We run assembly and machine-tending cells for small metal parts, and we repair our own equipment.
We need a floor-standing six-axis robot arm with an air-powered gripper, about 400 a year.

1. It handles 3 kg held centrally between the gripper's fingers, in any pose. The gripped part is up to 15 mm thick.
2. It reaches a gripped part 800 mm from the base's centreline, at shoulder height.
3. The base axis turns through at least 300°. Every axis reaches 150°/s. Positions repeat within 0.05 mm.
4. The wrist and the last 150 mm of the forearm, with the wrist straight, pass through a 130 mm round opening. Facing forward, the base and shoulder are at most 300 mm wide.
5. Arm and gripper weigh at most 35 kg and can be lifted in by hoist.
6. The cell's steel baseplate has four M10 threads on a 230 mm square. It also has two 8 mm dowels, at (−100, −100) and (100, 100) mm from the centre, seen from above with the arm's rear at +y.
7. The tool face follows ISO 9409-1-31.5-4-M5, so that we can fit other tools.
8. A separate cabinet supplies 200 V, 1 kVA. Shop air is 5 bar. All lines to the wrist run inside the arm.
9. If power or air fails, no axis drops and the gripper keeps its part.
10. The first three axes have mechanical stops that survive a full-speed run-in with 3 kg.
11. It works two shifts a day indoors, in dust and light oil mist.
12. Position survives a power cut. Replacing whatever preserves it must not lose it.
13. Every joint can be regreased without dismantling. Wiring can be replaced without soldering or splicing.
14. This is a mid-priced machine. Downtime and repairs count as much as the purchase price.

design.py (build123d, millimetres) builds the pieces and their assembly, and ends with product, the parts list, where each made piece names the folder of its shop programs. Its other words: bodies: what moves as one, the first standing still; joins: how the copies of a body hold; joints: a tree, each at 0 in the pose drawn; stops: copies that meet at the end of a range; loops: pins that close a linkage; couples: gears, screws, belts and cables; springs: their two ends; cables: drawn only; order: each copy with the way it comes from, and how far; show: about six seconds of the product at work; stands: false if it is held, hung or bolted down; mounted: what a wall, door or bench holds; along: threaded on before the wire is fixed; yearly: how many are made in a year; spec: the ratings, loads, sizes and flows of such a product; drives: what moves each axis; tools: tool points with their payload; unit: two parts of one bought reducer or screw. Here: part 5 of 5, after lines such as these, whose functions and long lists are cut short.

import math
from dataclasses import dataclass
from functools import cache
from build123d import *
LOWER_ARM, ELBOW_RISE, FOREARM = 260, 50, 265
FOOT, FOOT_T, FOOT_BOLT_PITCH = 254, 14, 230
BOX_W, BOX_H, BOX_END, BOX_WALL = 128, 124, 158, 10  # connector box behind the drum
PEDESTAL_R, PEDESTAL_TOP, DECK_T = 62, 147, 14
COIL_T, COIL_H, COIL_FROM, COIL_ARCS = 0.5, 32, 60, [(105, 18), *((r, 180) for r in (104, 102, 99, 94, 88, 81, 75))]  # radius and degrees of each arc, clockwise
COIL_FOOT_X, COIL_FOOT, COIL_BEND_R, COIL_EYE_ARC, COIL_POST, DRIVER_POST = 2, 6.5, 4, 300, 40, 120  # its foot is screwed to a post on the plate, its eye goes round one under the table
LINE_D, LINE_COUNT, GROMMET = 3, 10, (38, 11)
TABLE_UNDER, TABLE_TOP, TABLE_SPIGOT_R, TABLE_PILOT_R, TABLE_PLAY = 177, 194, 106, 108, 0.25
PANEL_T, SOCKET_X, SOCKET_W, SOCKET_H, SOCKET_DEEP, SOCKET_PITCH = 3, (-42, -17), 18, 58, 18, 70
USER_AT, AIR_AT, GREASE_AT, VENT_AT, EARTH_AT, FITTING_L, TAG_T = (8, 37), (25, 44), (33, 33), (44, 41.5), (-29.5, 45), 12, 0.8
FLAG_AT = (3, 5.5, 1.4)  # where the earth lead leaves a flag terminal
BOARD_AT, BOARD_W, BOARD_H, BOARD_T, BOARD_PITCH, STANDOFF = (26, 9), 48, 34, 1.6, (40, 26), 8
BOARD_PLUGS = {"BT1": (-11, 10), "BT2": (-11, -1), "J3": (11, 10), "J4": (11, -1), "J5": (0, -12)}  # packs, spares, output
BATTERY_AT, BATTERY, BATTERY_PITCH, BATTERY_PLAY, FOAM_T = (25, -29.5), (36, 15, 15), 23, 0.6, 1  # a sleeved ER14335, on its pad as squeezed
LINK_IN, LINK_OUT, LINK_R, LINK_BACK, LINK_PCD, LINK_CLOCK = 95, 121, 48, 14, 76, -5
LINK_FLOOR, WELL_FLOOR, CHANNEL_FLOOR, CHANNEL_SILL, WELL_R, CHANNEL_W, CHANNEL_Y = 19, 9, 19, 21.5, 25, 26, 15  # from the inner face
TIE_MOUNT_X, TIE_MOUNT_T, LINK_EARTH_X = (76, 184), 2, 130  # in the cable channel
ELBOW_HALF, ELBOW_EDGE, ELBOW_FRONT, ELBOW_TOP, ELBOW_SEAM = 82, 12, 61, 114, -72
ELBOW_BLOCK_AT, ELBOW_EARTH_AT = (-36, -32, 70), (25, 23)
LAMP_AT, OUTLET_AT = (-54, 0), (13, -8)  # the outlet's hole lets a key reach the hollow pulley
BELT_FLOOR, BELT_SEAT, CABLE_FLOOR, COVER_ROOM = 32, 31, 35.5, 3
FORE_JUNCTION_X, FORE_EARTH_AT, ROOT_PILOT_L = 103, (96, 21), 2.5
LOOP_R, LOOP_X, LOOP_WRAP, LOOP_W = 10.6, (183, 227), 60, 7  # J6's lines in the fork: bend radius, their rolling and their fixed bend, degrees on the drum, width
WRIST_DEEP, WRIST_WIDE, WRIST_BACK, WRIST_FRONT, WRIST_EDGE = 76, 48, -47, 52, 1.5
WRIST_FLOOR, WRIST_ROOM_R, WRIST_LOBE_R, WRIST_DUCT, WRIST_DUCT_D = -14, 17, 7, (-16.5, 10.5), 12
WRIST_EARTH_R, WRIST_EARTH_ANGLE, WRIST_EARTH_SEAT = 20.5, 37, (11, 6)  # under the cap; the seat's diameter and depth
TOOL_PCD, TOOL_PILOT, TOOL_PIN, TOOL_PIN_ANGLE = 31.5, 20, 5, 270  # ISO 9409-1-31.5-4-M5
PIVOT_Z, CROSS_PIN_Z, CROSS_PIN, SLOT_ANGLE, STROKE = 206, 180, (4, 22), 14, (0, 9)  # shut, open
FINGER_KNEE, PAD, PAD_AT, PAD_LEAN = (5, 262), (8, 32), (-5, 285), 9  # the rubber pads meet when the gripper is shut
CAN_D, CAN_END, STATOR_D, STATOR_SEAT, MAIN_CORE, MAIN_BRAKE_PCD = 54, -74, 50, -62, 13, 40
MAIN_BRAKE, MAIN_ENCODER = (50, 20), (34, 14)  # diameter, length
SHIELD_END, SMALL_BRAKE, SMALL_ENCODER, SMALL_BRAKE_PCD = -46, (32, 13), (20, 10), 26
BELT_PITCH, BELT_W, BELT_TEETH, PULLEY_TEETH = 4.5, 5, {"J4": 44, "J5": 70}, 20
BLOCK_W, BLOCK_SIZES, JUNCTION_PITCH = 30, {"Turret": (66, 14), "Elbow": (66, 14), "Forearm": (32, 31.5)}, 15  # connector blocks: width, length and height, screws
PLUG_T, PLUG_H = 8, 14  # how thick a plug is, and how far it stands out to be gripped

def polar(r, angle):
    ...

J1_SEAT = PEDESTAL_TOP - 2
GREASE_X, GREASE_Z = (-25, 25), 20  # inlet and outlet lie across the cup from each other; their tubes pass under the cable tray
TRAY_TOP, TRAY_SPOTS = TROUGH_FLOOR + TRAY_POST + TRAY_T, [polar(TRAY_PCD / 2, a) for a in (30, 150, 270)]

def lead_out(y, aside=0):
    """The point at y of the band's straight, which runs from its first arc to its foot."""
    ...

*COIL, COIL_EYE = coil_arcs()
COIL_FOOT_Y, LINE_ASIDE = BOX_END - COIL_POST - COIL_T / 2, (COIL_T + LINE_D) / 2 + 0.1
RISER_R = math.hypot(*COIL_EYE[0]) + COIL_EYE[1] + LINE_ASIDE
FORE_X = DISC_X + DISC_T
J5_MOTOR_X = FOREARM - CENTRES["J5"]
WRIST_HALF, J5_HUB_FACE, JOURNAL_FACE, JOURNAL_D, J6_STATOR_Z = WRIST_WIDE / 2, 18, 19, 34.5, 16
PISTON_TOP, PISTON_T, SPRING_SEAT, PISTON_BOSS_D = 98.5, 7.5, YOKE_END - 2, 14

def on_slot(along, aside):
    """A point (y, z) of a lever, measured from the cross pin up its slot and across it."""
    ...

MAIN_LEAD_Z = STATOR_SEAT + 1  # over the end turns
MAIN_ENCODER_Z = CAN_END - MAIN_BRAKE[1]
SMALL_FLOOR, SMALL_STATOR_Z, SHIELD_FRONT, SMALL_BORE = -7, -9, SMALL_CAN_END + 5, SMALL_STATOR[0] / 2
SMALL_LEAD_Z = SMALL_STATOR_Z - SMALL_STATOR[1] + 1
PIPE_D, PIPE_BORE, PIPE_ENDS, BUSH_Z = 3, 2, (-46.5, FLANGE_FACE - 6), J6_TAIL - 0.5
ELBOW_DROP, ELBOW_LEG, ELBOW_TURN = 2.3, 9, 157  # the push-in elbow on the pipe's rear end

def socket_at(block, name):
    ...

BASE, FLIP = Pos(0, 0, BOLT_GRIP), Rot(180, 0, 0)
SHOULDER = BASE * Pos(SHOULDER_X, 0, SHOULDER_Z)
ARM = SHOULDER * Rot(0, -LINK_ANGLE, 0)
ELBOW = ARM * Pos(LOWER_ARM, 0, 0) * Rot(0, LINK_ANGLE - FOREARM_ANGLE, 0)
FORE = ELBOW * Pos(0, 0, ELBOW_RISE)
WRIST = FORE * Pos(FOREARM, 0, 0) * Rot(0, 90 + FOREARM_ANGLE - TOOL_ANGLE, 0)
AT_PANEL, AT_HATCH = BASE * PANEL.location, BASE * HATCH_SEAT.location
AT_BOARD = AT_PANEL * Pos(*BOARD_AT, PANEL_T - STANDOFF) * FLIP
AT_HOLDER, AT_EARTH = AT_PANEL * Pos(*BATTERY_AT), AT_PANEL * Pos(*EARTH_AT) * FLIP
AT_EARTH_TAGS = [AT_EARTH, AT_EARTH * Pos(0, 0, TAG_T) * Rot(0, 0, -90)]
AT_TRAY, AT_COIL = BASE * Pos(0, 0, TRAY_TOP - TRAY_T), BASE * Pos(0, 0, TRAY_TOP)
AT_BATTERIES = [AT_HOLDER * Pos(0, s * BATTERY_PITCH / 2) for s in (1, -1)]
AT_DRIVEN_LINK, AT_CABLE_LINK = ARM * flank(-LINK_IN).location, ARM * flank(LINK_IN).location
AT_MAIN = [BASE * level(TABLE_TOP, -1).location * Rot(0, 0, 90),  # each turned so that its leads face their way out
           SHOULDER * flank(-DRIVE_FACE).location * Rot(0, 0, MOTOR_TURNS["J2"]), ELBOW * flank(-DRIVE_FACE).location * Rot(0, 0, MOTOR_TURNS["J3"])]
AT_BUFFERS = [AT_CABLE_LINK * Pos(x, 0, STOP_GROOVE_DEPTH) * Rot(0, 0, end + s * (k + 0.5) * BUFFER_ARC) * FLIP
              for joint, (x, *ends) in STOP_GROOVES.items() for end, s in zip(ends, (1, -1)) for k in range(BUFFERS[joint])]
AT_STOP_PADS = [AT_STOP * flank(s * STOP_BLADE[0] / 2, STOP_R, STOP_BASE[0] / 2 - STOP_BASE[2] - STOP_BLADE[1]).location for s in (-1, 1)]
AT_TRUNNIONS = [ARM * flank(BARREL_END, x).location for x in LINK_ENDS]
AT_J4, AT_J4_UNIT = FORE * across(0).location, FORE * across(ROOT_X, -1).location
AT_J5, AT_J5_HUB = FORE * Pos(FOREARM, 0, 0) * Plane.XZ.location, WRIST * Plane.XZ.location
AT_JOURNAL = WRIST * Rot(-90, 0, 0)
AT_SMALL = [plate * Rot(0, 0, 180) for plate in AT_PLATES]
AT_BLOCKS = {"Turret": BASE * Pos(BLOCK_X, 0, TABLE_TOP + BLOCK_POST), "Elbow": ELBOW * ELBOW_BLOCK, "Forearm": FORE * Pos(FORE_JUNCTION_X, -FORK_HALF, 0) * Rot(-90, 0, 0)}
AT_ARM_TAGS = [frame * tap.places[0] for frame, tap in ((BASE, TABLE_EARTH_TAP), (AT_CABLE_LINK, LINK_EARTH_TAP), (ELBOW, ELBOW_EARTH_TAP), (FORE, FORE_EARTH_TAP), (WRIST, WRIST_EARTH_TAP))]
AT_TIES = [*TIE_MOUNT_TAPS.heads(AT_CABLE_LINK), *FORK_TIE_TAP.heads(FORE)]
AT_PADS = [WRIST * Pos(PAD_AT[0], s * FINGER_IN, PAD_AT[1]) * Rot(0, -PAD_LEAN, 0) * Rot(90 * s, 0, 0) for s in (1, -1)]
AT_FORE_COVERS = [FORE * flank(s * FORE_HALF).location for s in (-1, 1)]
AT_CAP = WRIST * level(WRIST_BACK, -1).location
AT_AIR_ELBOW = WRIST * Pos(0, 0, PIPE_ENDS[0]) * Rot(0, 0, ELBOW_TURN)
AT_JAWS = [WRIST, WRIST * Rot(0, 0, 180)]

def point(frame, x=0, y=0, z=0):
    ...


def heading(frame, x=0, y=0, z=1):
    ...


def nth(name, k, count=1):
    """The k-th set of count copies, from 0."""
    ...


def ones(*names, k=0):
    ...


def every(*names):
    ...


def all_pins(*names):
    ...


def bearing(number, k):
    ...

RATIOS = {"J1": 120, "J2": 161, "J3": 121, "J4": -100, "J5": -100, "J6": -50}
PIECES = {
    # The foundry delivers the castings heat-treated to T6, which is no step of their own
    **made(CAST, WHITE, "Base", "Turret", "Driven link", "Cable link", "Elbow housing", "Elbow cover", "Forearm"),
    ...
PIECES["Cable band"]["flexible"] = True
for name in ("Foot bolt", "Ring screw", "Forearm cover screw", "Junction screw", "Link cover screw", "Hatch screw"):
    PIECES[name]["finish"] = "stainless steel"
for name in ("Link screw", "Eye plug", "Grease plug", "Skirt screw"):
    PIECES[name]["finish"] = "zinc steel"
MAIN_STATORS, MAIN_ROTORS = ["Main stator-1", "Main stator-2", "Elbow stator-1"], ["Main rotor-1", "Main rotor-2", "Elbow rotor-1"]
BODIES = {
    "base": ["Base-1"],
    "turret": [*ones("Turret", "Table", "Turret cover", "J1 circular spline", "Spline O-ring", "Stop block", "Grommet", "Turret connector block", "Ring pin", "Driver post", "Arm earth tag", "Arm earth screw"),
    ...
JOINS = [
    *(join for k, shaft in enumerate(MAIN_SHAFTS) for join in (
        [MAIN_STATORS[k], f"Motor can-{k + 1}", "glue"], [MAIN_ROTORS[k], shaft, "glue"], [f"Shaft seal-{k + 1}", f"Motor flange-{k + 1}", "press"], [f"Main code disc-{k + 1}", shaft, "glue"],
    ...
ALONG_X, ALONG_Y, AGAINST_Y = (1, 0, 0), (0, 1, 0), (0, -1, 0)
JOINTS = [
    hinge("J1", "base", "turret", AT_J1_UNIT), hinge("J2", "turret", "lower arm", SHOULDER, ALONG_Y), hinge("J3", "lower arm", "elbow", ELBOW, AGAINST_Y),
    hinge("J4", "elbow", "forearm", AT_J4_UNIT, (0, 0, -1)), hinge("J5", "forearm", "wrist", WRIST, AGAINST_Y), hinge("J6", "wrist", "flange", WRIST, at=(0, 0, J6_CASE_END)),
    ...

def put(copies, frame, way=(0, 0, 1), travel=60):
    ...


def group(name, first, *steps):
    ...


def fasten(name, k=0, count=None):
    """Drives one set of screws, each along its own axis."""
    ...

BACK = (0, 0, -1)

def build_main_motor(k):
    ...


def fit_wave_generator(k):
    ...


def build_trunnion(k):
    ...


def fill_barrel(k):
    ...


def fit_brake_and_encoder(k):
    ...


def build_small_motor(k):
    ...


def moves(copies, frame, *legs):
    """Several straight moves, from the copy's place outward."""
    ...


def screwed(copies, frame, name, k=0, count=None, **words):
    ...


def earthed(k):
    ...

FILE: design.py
# The endless belts are slipped over their pulleys with the motor slid in ("wound"); the circlips and the piston's rings are spread over their seats ("opened")
# The lines have no steps of their own; each is laid while its room is open
#   The base's lines are sleeved to the band and wired to the connector plate on the bench. The band is fed in through the connector box and wound on the tray,
#   and the lines go up through the table as it is lowered. The grommet closes round them; their contacts are clicked into the turret's block before the turret goes on.
#   J6's leads go into the wrist with their motor, and out through the journal. The arm's trunks, the air tube and the earth lead are threaded once the arm stands.
#   Then the earth tags are screwed down and the plugs put in, and only then do the wrist's cap, the connector plate and the five covers go on.
ORDER = [
    *(step for k in range(3) for step in build_main_motor(k)), *(step for k in range(2) for step in build_small_motor(k)), build_trunnion(0), build_trunnion(1),
    group("J6 ring", ["Wrist ring-1"], put(["Wrist seal-2"], WRIST)),
    group("J6 gear", ones("J6 flexspline", "J6 circular spline"), put(["Wrist seal-3"], WRIST, BACK)),
    group("J6 drive", ["J6 shaft-1"], put(["Small rotor-3"], WRIST), put(bearing("688", 4), WRIST), put(["Small wave spring-3"], WRIST), put(["@J6 ring"], WRIST),
          put(["J6 wave generator-1"], WRIST), *screwed(["@J6 gear"], WRIST, "J6 unit screw")),
    group("flange", ["Tool flange-1"], put(["Flange pin-1"], WRIST, BACK)),
    group("wrist", ["Wrist body-1"], put(["Small stator-3"], WRIST), *screwed(["@J6 drive"], WRIST, "Wrist ring screw", travel=100), put(bearing("688", 5), WRIST, BACK),
          {"put": ["J6 circlip-1"], "in_place": "opened"}, *fit_brake_and_encoder(2), put(["Pipe bush-1"], AT_CAP), put(["Air pipe-1"], AT_CAP, travel=140), put(["Air elbow-1"], AT_CAP),
          *screwed(["@flange"], WRIST, "Flange screw")),
    group("grease cover", ["Grease cover-1"], put(["Wrist seal-1"], AT_J5, BACK)),
    group("J5 input", ["J5 shaft-1"], put(bearing("686", 0), AT_J5, BACK), put(bearing("688", 6), AT_J5)),
    group("J4 input", ["J4 shaft-1"], put(["J4 wave generator-1"], AT_J4, BACK), put(bearing("6803", 0), AT_J4, BACK), put(bearing("6803", 1), AT_J4)),
    group("journal", ["Wrist journal-1"], put(bearing("6807", 0), AT_JOURNAL, BACK)),
    group("forearm", ["Forearm-1"], moves(["Cable sleeve-1"], FORE, (70, 0, 0), (0, 70, 0)), put(["J4 seal-2"], AT_J4_UNIT), put(["J4 wave spring-1", "J4 O-ring-1"], AT_J4_UNIT),
          *screwed(ones("J4 flexspline", "J4 circular spline"), AT_J4_UNIT, "Forearm screw"), put(["@J4 input"], AT_J4_UNIT),
          *screwed(["Forearm connector block-1"], AT_BLOCKS["Forearm"], "Junction screw", 1, 2, travel=80), put(["@wrist"], FORE, ALONG_X, 100),
          put(["@J5 input"], AT_J5), put(["Small wave spring-4"], AT_J5), *screwed(ones("J5 flexspline", "J5 circular spline"), AT_J5, "J5 cup screw"), put(["J5 wave generator-1"], AT_J5),
          *screwed(["@grease cover"], AT_J5, "J5 unit screw"), put(["Pulley-3"], AT_J5), fasten("Set screw", 2, 1),
          *screwed(["@journal"], AT_JOURNAL, "Journal screw"), put(["Cable drum-1"], AT_JOURNAL), *screwed(["Fork tie mount-1"], AT_TIES[2], "Tie mount screw", 2, 1),
          *screwed(["@motor 5"], AT_J5, "J5 plate screw", travel=90), {"put": ["J5 belt-1"], "in_place": "wound"}),
    group("elbow", ["Elbow housing-1"], put(["J4 seal-1"], AT_J4), put(["Dust seal-3"], AT_J4), *screwed(["@forearm"], AT_J4, "J4 unit screw", travel=70),
          put(["Hollow pulley-1"], AT_J4, BACK, 100), fasten("Hollow pulley screw"), put(["@motor 4"], AT_J4, BACK, 100), fasten("J4 plate screw"), {"put": ["J4 belt-1"], "in_place": "wound"},
          *fill_barrel(1), put(["Elbow connector block-1"], AT_J4, BACK), fasten("Junction screw", 0, 2), put(["Servo lamp-1", "User socket-2"], ELBOW)),
    group("turret", ["Turret-1"], *fill_barrel(0), put(nth("Port plug", 0, 2), BASE, AGAINST_Y), fasten("Eye plug")),
    group("stop", ["Stop block-1"], *(put(ones("Stop bumper", k=k), pad) for k, pad in enumerate(AT_STOP_PADS))),
    group("table", ["Table-1"], *screwed(["@motor 1"], BASE, "Motor screw", 0, 8), *fit_wave_generator(0), put(["Ring pin-1"], BASE), put(["Driver post-1"], BASE, BACK), fasten("Driver screw"),
          *screwed(nth("Block post", 0, 2), BASE, "Table junction screw"), put(["@stop"], BASE, BACK), fasten("Stop screw")),
    group("holder", ["Battery holder-1"], put([*nth("Insert", 0, 2), *nth("Battery pad", 0, 2)], AT_HOLDER), put(nth("Battery pack", 0, 2), AT_HOLDER)),
    group("panel", ["Connector plate-1"], put([*nth("Standoff", 0, 4), *ones("Power socket", "Signal socket", "User socket", "Bulkhead union"), *nth("Grease union", 0, 2)], AT_PANEL),
          fasten("Socket screw"), put(["Earth tag-1"], AT_EARTH), *screwed(["Earth tag-2"], AT_EARTH, "Earth screw"), put(ones("Earth nut", "Grease nipple", "Vent plug"), AT_PANEL),
          put(["Socket nut-1"], AT_PANEL, BACK), *(put([nut], AT_PANEL, BACK) for nut in nth("Union nut", 0, 3)), *screwed(["Battery board-1"], AT_BOARD, "Board screw"),
          *screwed(["@holder"], AT_BOARD, "Battery screw")),
    group("driven link", ["Driven link-1"], put(all_pins("Link pin"), AT_DRIVEN_LINK, BACK), *(fasten("Grease plug", k, 1) for k in range(4))),
    group("cable link", ["Cable link-1"], *(put([buffer], AT_CABLE_LINK, BACK) for buffer in nth("Stop buffer", 0, len(AT_BUFFERS))),
          *screwed(nth("Tie mount", 0, 2), AT_CABLE_LINK, "Tie mount screw", 0, 2)),
    *(group(f"jaw {k + 1}", ones("Jaw", k=k), *screwed([finger], WRIST, "Finger screw", k, 1), put(ones("Finger pad", k=k), AT_PADS[k])) for k, finger in enumerate(ones("Left finger", "Right finger"))),
    group("jaws", ["@jaw 1"], put(["@jaw 2"], WRIST, AGAINST_Y)),
    group("adapter", ["Tool adapter-1"], put(["Air swivel-1", "Tool pin-1"], WRIST, BACK)),
    group("piston", ["Piston-1"], {"put": ones("Piston seal", "Wear band"), "in_place": "opened"}),
    group("yoke", ["Yoke-1"], put(["Rod bush-1"], WRIST)),
    group("gripper", ["Cylinder-1"], put(["@piston"], WRIST), put(["Return spring-1", "Inner spring-1"], WRIST, travel=100), *screwed(["@yoke"], WRIST, "Yoke screw", travel=80), put(["Gripper body-1"], WRIST),
          *(put(ones("Yoke pin", "Prong pin", k=k), WRIST, way) for k, way in enumerate((AGAINST_Y, ALONG_Y))), put(["@jaws"], WRIST), put(["Pivot pin-1", "Cross pin-1"], WRIST, ALONG_X)),
    {"put": ["Base-1"]}, put(nth("Grease fitting", 0, 2), BASE, BACK, 150), *screwed(nth("Tray post", 0, 3), BASE, "Tray post screw", travel=180), fasten("Foot bolt"),
    *screwed(["Cable tray-1"], BASE, "Tray screw", travel=140), {"put": ["Pedestal liner-1"], "in_place": "wound"},
    put(["J1 O-ring-1"], BASE), *screwed(ones("J1 flexspline", "J1 circular spline"), BASE, "J1 unit screw"), put(["Spline O-ring-1", "Table seal-1"], BASE),
    {"put": ["Cable band-1"], "in_place": "wound"}, moves(["Band bolt-1"], BASE, (0, -6.5, 0), (0, 0, 25), (0, 80, 0)), put(["Band post-1"], AT_PANEL),

    *screwed(["@table"], BASE, "Table screw", travel=130), put(["Grommet-1"], BASE, travel=30), *earthed(0), *screwed(["Turret connector block-1"], BASE, "Post screw"), put(["@turret"], BASE, travel=130),
    *(moves([screw], BASE, (0, 0, 22), (*polar(70, 30 * k), 0)) for k, screw in enumerate(every("Ring screw"))),
    *screwed(["@driven link"], AT_DRIVEN_LINK, "Link screw", 0, 12), *screwed(["@elbow"], AT_CABLE_LINK, "Link screw", 1, 12),
    *screwed(["@cable link"], AT_CABLE_LINK, "Trunnion screw"), *(step for k in range(1, 5) for step in earthed(k)),
    *screwed(["Wrist cap-1"], AT_CAP, "Cap screw", travel=20), *screwed(["@panel"], AT_PANEL, "Panel screw"), fasten("Band screw"),
    *screwed(["Turret cover-1"], AT_HATCH, "Hatch screw"), *screwed(["Link cover-1"], AT_CABLE_LINK, "Link cover screw"), put(["Elbow cover-1"], AT_J4, BACK), fasten("Elbow cover screw"),
    *(step for k in range(2) for step in screwed(ones("Forearm cover", k=k), AT_FORE_COVERS[k], "Forearm cover screw", k, 6)),
    *screwed(["@adapter"], WRIST, "Gripper bolt"), put(["Adapter O-ring-1"], WRIST), put(["@gripper"], WRIST), *(fasten("Skirt screw", k, 1) for k in range(3)),
]


# ------------------------------------------------------------------ harnesses
# Each is a bundle of loose ETFE cores in a braided sleeve, which twists over a short length as no jacketed cable does. Its contacts are crimped on the bench,
# threaded through the joints, and only then clicked into their sockets. The cores are 0.34 mm2 for J1 and J2, 0.2 for the rest, 0.1 for signals and 1.5 for the earth.
BEND, THIN = 3.3, 2.2
SOCKET_BACK, FITTING_BACK = PANEL_T - SOCKET_DEEP, PANEL_T - FITTING_L
POWER, SIGNAL, AIR, BRAKE, EARTH = "black rubber", "grey rubber", "blue plastic", "red rubber", "green rubber"
BLOCK_BODIES, TAG_BODIES = {"Turret": "turret", "Elbow": "elbow", "Forearm": "forearm"}, ["turret", "cable link", "elbow", "forearm", "wrist"]


def cable(d, finish, *runs):
    """Each run is (body, frame, corner, ...). A corner is bent round at BEND diameters, or at its fourth number."""
    route = [(body, (frame * Pos(*c[:3])).position, c[3] if len(c) > 3 else BEND * d) for body, frame, *corners_ in runs for c in corners_]
    through = [(*route[0][:2], route[1][1] - route[0][1])]
    for (_, a, _), (body, b, r), (_, c, _) in zip(route, route[1:], route[2:]):
        u, v = (b - a).normalized(), (c - b).normalized()
        half = math.radians(u.get_angle(v)) / 2
        middle = [(body, b + (v - u).normalized() * r * (1 / math.cos(half) - 1), u + v)] if half > 0.4 else []
        through += [(body, b - u * r * math.tan(half), u), *middle, (body, b + v * r * math.tan(half), v)] if half > 0.02 else [(body, b, u)]
    through.append((*route[-1][:2], route[-1][1] - route[-2][1]))
    through = [here for here, after in zip(through, through[1:]) if (after[1] - here[1]).length > 0.3] + through[-1:]
    return {"d": d, "finish": finish, "through": [[body, point(Pos(at)), heading(BASE, *way)] for body, at, way in through]}


def round_about(centre, r, start, end):
    """The corners of an arc in a plane, each with its radius."""
    count = math.ceil(abs(end - start) / 30)
    half = (end - start) / count / 2
    return [(centre[0] + u, centre[1] + v, r) for u, v in (polar(r / math.cos(math.radians(half)), start + (2 * k + 1) * half) for k in range(count))]


def radial(angle, z, *radii):
    return [(*polar(r, angle), z) for r in radii]


def out_of(block, name, length, aside=0):
    """A plug, and the corner that lies length in front of it."""
    (x, y), top = socket_at(block, name), BLOCK_SIZES[block][1] + PLUG_H
    return BLOCK_BODIES[block], AT_BLOCKS[block], (x, y + aside, top), (x, y + aside, top + length)


def to_tag(k, side, before=8):
    """The earth lead's last corner, and its end on one side of a flag terminal."""
    return TAG_BODIES[k], AT_ARM_TAGS[k], *((side * x, *FLAG_AT[1:]) for x in (FLAG_AT[0] + before, FLAG_AT[0]))


def from_tag(k, side, before=8):
    body, frame, *ends = to_tag(k, side, before)
    return body, frame, *ends[::-1]


def on_band(k, y):
    """The k-th line from the tray: it joins the band at y, follows it to the eye, and goes up through the grommet. A flat woven sleeve holds all ten on the band."""
    z, riser, turn = TRAY_TOP + (COIL_H + (2 * k + 1 - LINE_COUNT) * LINE_D) / 2, (LINE_COUNT - 1 - 2 * k) * LINE_D / 2, (COIL_EYE[2] % 360 - 180) / 2
    spiral = [(u, v, z, bend) for centre, r, start, end in COIL for u, v, bend in round_about(centre, r + LINE_ASIDE, start, end)]
    return (("base", BASE, (*lead_out(y, LINE_ASIDE), z), *spiral[:-3]),
            ("turret", BASE, *spiral[-3:], (-RISER_R, -RISER_R * math.tan(math.radians(turn)), z), (-RISER_R, riser, z, 10 + (LINE_COUNT - 1 - k) * LINE_D), (-RISER_R, riser, TABLE_TOP + 12)))


def base_line(k, finish, socket_x, name, aside):
    """From a socket of the connector plate to the back of one in the turret's block."""
    c, s = polar(1, COIL_FROM)
    runs, (x, y) = on_band(k, (COIL_ARCS[0][0] + LINE_ASIDE + socket_x * c) / s), socket_at("Turret", name)
    return cable(LINE_D, finish, ("base", BASE, (-socket_x, BOX_END + SOCKET_BACK, runs[0][2][2])), *runs,
                 ("turret", AT_BLOCKS["Turret"], (-19, runs[1][-1][1], -50), (x, y + aside, -16), (x, y + aside, 0)))


TRUNNION_TURN, CHANNEL_RUN, CHANNEL_TURN = 54, LINK_IN + CHANNEL_FLOOR + 6.2, 24


def to_link(lane):
    """Under the turret's cheek, through the J2 trunnion and into the cable link; lane is a line's height above the axis."""
    return (("turret", Pos(0, 0, lane) * SHOULDER, (-92, TRUNNION_TURN, -22), (0, TRUNNION_TURN, 0)),
            ("cable link", ARM * Pos(0, 0, -0.82 * lane), (0, CHANNEL_RUN, 0), (CHANNEL_TURN, CHANNEL_RUN, -CHANNEL_Y), (TIE_MOUNT_X[0] + 20, CHANNEL_RUN, -CHANNEL_Y)))


def to_elbow(lane):
    """Out of the cable link and through the J3 trunnion."""
    return (("cable link", ARM * Pos(0, 0, -0.82 * lane), (TIE_MOUNT_X[1] - 20, CHANNEL_RUN, -CHANNEL_Y), (LOWER_ARM - CHANNEL_TURN, CHANNEL_RUN, -CHANNEL_Y), (LOWER_ARM, CHANNEL_RUN, 0)),
            ("elbow", Pos(0, 0, lane) * ELBOW, (0, TRUNNION_TURN, 0), (-52, TRUNNION_TURN, 20)))


def through_sleeve(y, z):
    """Along the hollow J4 shaft."""
    return ("elbow", FORE, (-12, y, z)), ("forearm", FORE, (FORE_X + 13, y, z))


def arm_trunk(d, finish, name, aside, lane, z):
    y = ELBOW_BLOCK_AT[1] + socket_at("Elbow", name)[1]
    return cable(d, finish, out_of("Turret", name, 20 + lane, aside), *to_link(lane), *to_elbow(lane), ("elbow", ELBOW, (-45, y, z), (-45, y, ELBOW_BLOCK_AT[2] - BLOCK_W / 2)))


def forearm_trunk(d, finish, name, back, y, z):
    return cable(d, finish, out_of("Elbow", name, BEND * d + 1), ("elbow", FORE, (-78, back, z), (-42, back, z)), *through_sleeve(y, z), ("forearm", FORE, (FORE_JUNCTION_X - BLOCK_W / 2, y, z)))


def across_j5(layer, aside, stem):
    """J6's lines are laced into a ribbon of two layers. It is tied to the fork, and makes a fixed and a rolling bend, which pays out the 100 that J5's travel
    winds on the drum; so the lines are only bent there, and go down the journal with it. aside is a line's place in the ribbon, stem how far it runs on before it turns down the bore."""
    y, left = CABLE_FLOOR + (3.1, 5.7)[layer], LOOP_WRAP - 90
    hub = (FOREARM + polar(LOOP_R, left)[0], polar(LOOP_R, left)[1])
    loop = [*round_about((LOOP_X[1], LOOP_R), LOOP_R - aside, 90, -90), *round_about((LOOP_X[0], -LOOP_R), LOOP_R + aside, 90, 270)]
    wrap = [*round_about((FOREARM, 0), 2 * LOOP_R + aside, -90, left), *round_about(hub, LOOP_R + aside, left, 125)]
    end = Vector(hub) + Vector(polar(LOOP_R + aside, 125)) + Vector(polar(stem, 215))
    return (("forearm", FORE, (J5_MOTOR_X - 8, y, 2 * LOOP_R - aside), *((u, y, v, r) for u, v, r in loop)),
            ("wrist", FORE, *((u, y, v, r) for u, v, r in wrap), (end.X, y, end.Y, stem), (end.X, JOURNAL_FACE - 2.9 * layer - 3.3, end.Y, stem)))


def on_board(name, height):
    return (*BOARD_PLUGS[name], BOARD_T + height)


CABLES = [
    # J1's band
    base_line(0, SIGNAL, SOCKET_X[1], "signal", 4), base_line(1, SIGNAL, SOCKET_X[1], "signal", -4), base_line(2, SIGNAL, SOCKET_X[1], "J1 encoder", 8),
    base_line(3, POWER, SOCKET_X[0], "J2", 2), *(base_line(4 + k, POWER, SOCKET_X[0], "power", 8 - 7 * k) for k in range(3)), base_line(7, POWER, SOCKET_X[0], "J1", -2),
    # The air tube and the earth lead, from the connector plate to the wrist
    cable(LINE_D, AIR, ("base", AT_PANEL, (*AIR_AT, FITTING_BACK), (*AIR_AT, -22)), *on_band(8, 129), ("turret", BASE, (-77, -8, 235), (-70, 42, 285), (-45, TRUNNION_TURN, 305)),
          *to_link(-6.5), *to_elbow(-6.5), ("elbow", ELBOW, (-62, 36, 40), (-36, 8, 47)), *through_sleeve(3, -1.2), ("forearm", FORE, (80, 41, 0), (128, 41.2, 3)), *across_j5(1, 1.55, 9.6),
          ("wrist", WRIST, (-17.5, 11.5, 0), *radial(ELBOW_TURN, PIPE_ENDS[0] - ELBOW_DROP, 21, ELBOW_LEG))),
    cable(THIN, EARTH, ("base", AT_EARTH_TAGS[1], (0, 14, 2), (0, 22, 2), (0, 22, 30)), *on_band(9, 115), ("turret", BASE, (-87, -4, 210), (-82, 45, 200)), to_tag(0, -1)),
    cable(THIN, EARTH, from_tag(0, 1), ("turret", BASE, (-25, 64, 230), (-20, TRUNNION_TURN, 298)), *to_link(-11), to_tag(1, 1)),
    cable(THIN, EARTH, from_tag(1, -1), *to_elbow(-11), to_tag(2, -1)),
    cable(THIN, EARTH, from_tag(2, 1), ("elbow", ELBOW, (-62, -2, 42), (-46, -2, 42.5), (-28, -5, 50)), *through_sleeve(-3.3, 1.4), ("forearm", FORE, (81, -20, 15)), to_tag(3, 1, 6)),
    cable(THIN, EARTH, from_tag(3, -1), ("forearm", FORE, (128, 30, 26)), *across_j5(0, -2.2, 6.9),
          ("wrist", WRIST, (-18.8, 14.6, 2.3), *((*at, WRIST_BACK + WRIST_EARTH_SEAT[1] - FLAG_AT[2]) for at in ((-18.8, 13), (-8, 11.8), (0, 14.8)))), to_tag(4, -1, 3.8)),
    # Behind the connector plate; the grease tubes have a bow under the tray that lets the plate out
    *(cable(4, "white plastic", ("base", BASE, (-u, BOX_END + FITTING_BACK, BOX_H / 2 + v), (-u, 117, BOX_H / 2 + v), *((*at, GREASE_Z - 2.3 * s) for at in ((-u, 117), (70, 80), (52, 48), (24, 80), (0, 80), (0, 42), (x, 0))),
                                 (x, 0, J1_SEAT - DECK_T - 6))) for (u, v), x, s in zip((VENT_AT, GREASE_AT), GREASE_X, (1, -1))),
    cable(2.6, EARTH, ("base", AT_PANEL, (EARTH_AT[0], EARTH_AT[1] - 14, -2), (EARTH_AT[0], 14, -2), (EARTH_AT[0], 14, -34), (SOCKET_X[0], -6, -34), (SOCKET_X[0], -6, SOCKET_BACK))),
    cable(3, SIGNAL, ("base", AT_PANEL, (*USER_AT, FITTING_BACK), (*USER_AT, -25), (SOCKET_X[1], 20, -25), (SOCKET_X[1], 20, SOCKET_BACK))),
    *(cable(2, BRAKE, ("base", pack, (-BATTERY[0] / 2, 0, -7), (-26, 0, -7), (-26, 0, -25 + 2 * s)), ("base", AT_BOARD, on_board(name, 17.4 - 2 * s), on_board(name, 0)))
      for pack, name, s in zip(AT_BATTERIES, ("BT1", "BT2"), (1, -1))),
    cable(3, SIGNAL, ("base", AT_BOARD, on_board("J5", 0), on_board("J5", 26)), ("base", AT_PANEL, (SOCKET_X[1], -18, -32), (SOCKET_X[1], -18, SOCKET_BACK))),
    # J1 and J2
    *(cable(d, finish, out_of("Turret", "J1", 10.5, aside), ("turret", BASE, by), ("turret", AT_MAIN[0], *radial(angle, z, 46, r))) for d, finish, aside, by, angle, z, r in (
        (3, POWER, -3, (-10, -54, 313), 0, MAIN_LEAD_Z, STATOR_D / 2), (THIN, BRAKE, 3, (-22, -38, 313), 25, CAN_END - 10, MAIN_BRAKE[0] / 2))),
    cable(THIN, SIGNAL, out_of("Turret", "J1 encoder", 8), ("turret", AT_MAIN[0], *((-9, 8, MAIN_ENCODER_Z - MAIN_ENCODER[1] - z) for z in (8, 0)))),
    *(cable(d, finish, out_of("Turret", name, 11, aside), ("turret", AT_MAIN[1], *radial(0, z, 68, r))) for d, finish, name, aside, z, r in (
        (3, POWER, "J2", -3, MAIN_LEAD_Z, STATOR_D / 2), (THIN, BRAKE, "J2", 3, CAN_END - 10, MAIN_BRAKE[0] / 2), (THIN, SIGNAL, "J2 encoder", 0, MAIN_ENCODER_Z - 9, MAIN_ENCODER[0] / 2))),
    arm_trunk(6, POWER, "power", -4, 0, 16), arm_trunk(5, SIGNAL, "signal", 0, 8, 27),
    # J3, J4, the lamp and the user's outlet
    *(cable(d, finish, out_of("Elbow", name, 11, aside), ("elbow", ELBOW, *by), ("elbow", AT_MAIN[2], *radial(0, z, turn, r))) for d, finish, name, aside, by, z, turn, r in (
        (3, POWER, "J3", -3, [(-75, -56, 34), (-31, -50, 31)], MAIN_LEAD_Z, 44, STATOR_D / 2), (THIN, BRAKE, "J3", 3, [(-75, -50, 39), (-35, -44, 36)], CAN_END - 10, 50, MAIN_BRAKE[0] / 2),
        (THIN, SIGNAL, "J3 encoder", 0, [(-75, -40, 42), (-33, -38, 41)], MAIN_ENCODER_Z - 9, 54, MAIN_ENCODER[0] / 2))),
    *(cable(d, finish, out_of("Elbow", name, 10.5, aside), ("elbow", ELBOW, *by), ("elbow", AT_SMALL[0], *radial(angle, z, 30, r))) for d, finish, name, aside, by, angle, z, r in (
        (3, POWER, "J4", -3, [(-74.5, -12, 95), (-40, 0, 92)], 0, SMALL_LEAD_Z, SMALL_BORE), (THIN, BRAKE, "J4", 3, [(-74.5, -4, 89), (-52, 10, 88)], -45, SHIELD_END - 7, SMALL_BRAKE[0] / 2),
        (THIN, SIGNAL, "J4 encoder", 0, [(-74.5, 9, 78)], -30, SHIELD_END - 19, SMALL_ENCODER[0] / 2))),
    cable(3, SIGNAL, out_of("Elbow", "user", 10.5), ("elbow", ELBOW, (-74.5, -54, 102), (-10, -40, 95), (*OUTLET_AT, 86), (*OUTLET_AT, ELBOW_TOP - FITTING_L))),
    *(cable(1.6, finish, out_of("Elbow", "lamp", 6, 2 * s), ("elbow", ELBOW, (-68, -38 + 2 * s, 95), (LAMP_AT[0] - 2 * s, 0, 96), (LAMP_AT[0] - 2 * s, 0, ELBOW_TOP - 12)))
      for finish, s in ((BRAKE, -1), (POWER, 1))),
    forearm_trunk(4, POWER, "power", 2, -0.8, -2.4), forearm_trunk(3.5, SIGNAL, "signal", 16, 0.6, 2.6),
    # J5 and J6
    cable(3, POWER, out_of("Forearm", "J5", 12, -3), ("forearm", AT_SMALL[1], (27, 0, -63), *radial(0, SMALL_LEAD_Z, 27, SMALL_BORE))),
    cable(THIN, BRAKE, out_of("Forearm", "J5", 9, 3), ("forearm", FORE, (116, 27, -17)), ("forearm", AT_SMALL[1], *radial(35, SHIELD_END - 7, 24, SMALL_BRAKE[0] / 2))),
    cable(THIN, SIGNAL, out_of("Forearm", "J5 encoder", 14), ("forearm", AT_SMALL[1], *radial(20, SHIELD_END - 19, 18, SMALL_ENCODER[0] / 2))),
    cable(3, POWER, out_of("Forearm", "J6", 21.2, -3), ("forearm", FORE, (130, 42, 22.5)), *across_j5(1, -1.55, 9.6), ("wrist", WRIST, (-16.8, 11.5, 3.1, 9.7), (-14, 7, J6_STATOR_Z))),
    cable(THIN, BRAKE, out_of("Forearm", "J6", 17, 3), ("forearm", FORE, (134, 36, 14)), *across_j5(0, 2.2, 6.9), ("wrist", WRIST, (-13, 14.8, -2.2), (-12.2, 9, WRIST_FLOOR))),
    cable(THIN, SIGNAL, out_of("Forearm", "J6 encoder", 18.6), ("forearm", FORE, (110, 38.6, 21.2)), *across_j5(0, 0, 6.9),
          ("wrist", WRIST, (-16.3, 15, 0), *radial(137, -34.5, 21.5, SMALL_ENCODER[0] / 2))),
]

product = {
    "name": "Six-axis robot arm",
    "yearly": 400,
    "pieces": PIECES,
    "bodies": BODIES,
    "joins": JOINS,
    "joints": JOINTS,
    "loops": [{"between": ["cable link", "elbow"], "at": point(AT_TRUNNIONS[1]), "axis": heading(AT_TRUNNIONS[1])},
              *({"between": [jaw, "piston"], "type": "slot", "at": point(at, z=CROSS_PIN_Z), "axis": heading(at, *ALONG_X),
                 "along": heading(at, 0, on_slot(1, 0)[0], on_slot(1, 0)[1] - CROSS_PIN_Z)} for jaw, at in zip(("left jaw", "right jaw"), AT_JAWS))],
    "stops": [{"joint": "grip", "at": STROKE[0], "between": ["Finger pad-1", "Finger pad-2"]}, {"joint": "grip", "at": STROKE[1], "between": ["Piston-1", "Yoke-1"]}],
    "couples": [*({"follows": f"{joint} {'input' if joint in BELT_TEETH else 'rotor'}", "drive": joint, "ratio": ratio, "unit": True,
                   "between": [f"{joint} wave generator-1", f"{joint} {'circular spline' if joint == 'J2' else 'flexspline'}-1"]} for joint, ratio in RATIOS.items()),
                {"follows": "J4 rotor", "drive": "J4 input", "between": ["Pulley-1", "Hollow pulley-1"], "belt": "J4 belt-1"},
                {"follows": "J5 rotor", "drive": "J5 input", "between": ["Pulley-2", "Pulley-3"], "belt": "J5 belt-1"}],
    "springs": [*({"copy": spring, "from": ["piston", point(WRIST, z=PISTON_TOP + PISTON_T)], "to": ["flange", point(WRIST, z=SPRING_SEAT)]} for spring in ones("Return spring", "Inner spring")),
                {"copy": "Cable band-1", "from": ["base", point(AT_COIL, COIL_FOOT_X, COIL_FOOT_Y, COIL_H / 2)], "to": ["turret", point(AT_COIL, *COIL_EYE[0], COIL_H / 2)]}],
    # Rated: the motor's torque times the ratio at 70 %, or the reducer's rating where that is less; the amplifier's current limit keeps to the peak.
    "drives": [*({"joint": joint, "by": by, "rated": rated, "peak": peak, "speed": speed, "brake": True} for joint, by, rated, peak, speed in zip(
        RATIOS, [*map(list, zip(MAIN_STATORS, MAIN_ROTORS)), *(ones("Small stator", "Small rotor", k=k) for k in range(3))],
        (53, 71, 27, 10, 11.2, 3.5), (160, 210, 80, 33, 33, 8.3), (210, 170, 225, 300, 300, 420))),
        {"joint": "grip", "by": ["Cylinder-1", "Piston-1"], "rated": 65, "peak": 170, "speed": 50}],  # 400 N at 5 bar, less the springs and the seal
    # The amplifiers, the supplies and the two-channel stop circuit are in the cabinet; a stop button drops the main contactors and the brake relay.
    # The fuses are in the cabinet too. Earth goes from the power socket to the stud on the connector plate, and from there by one green lead of 1.5 mm2, uncut and through no plug,
    # to a screw on the table, the cable link, the elbow housing, the forearm and the wrist body: 0.05 ohm to the last. Each motor's case is screwed to one of these or to the turret.
    # 200 V, 1 kVA: a servo amplifier for each motor (J1, J2 2.0 A, 6 A peak; J3 0.9 A, 2.8 A peak; J4 to J6 0.6 A, 2 A peak), by the power socket and the black cables.
    # 24 V, 2 A: the brake relay, to the six brakes (0.25 A each, red leads) and the servo lamp (20 mA), by the power socket and the black cables.
    # 5 V, 1 A: each amplifier's serial input feeds its encoder (0.15 A), by the signal socket and the grey cables, which also carry the user's 24 V lines.
    # 3.6 V, 1 mA: two lithium packs keep the encoders' turn counts, J1 to J3 and J4 to J6, through the battery board.
    # Air, 5 bar: from the user's valve by the union and the blue tube to the gripper's cylinder.
    "cables": CABLES,
    "tools": [{"on": "Tool flange-1", "at": point(WRIST, z=PAD_AT[1]), "payload_kg": 3}],  # between the finger pads
    "order": ORDER,
    "show": [{"move": {"J1": -40, "J2": 75, "J3": 5, "J5": 45, "grip": STROKE[1]}, "seconds": 1.4},
             {"move": {"J2": 110, "J3": 15, "J5": 70, "J6": 90}, "seconds": 0.9}, {"move": {"grip": 0}, "seconds": 0.4},
             {"move": {"J1": -180, "J2": 55, "J3": 45, "J4": 120, "J5": 130, "J6": -180}, "seconds": 1.6},
             {"move": {"J1": -120, "J2": 105, "J3": 15, "J4": 0, "J5": 65, "J6": 0}, "seconds": 1.2}, {"move": {"grip": STROKE[1]}, "seconds": 0.3},
             {"move": {"J1": 0, "J2": 0, "J3": 0, "J5": 0, "grip": 0}, "seconds": 1.4}],
    "stands": False,
    "mounted": ["Base-1", *every("Foot bolt")],
    "spec": {"grams": 30500,
             "flows": [{"of": "air", "bar": 5, "in": point(AT_AIR_ELBOW, ELBOW_LEG - 2, 0, -ELBOW_DROP), "out": point(WRIST, z=PISTON_TOP - 0.7), "bore": 1.8}],
             "volts": 200, "watts": 1000, "mates": [["Tool flange-1", f"PCD {TOOL_PCD}"], ["Base-1", f"holes {FOOT_BOLT_PITCH}"]]},
}
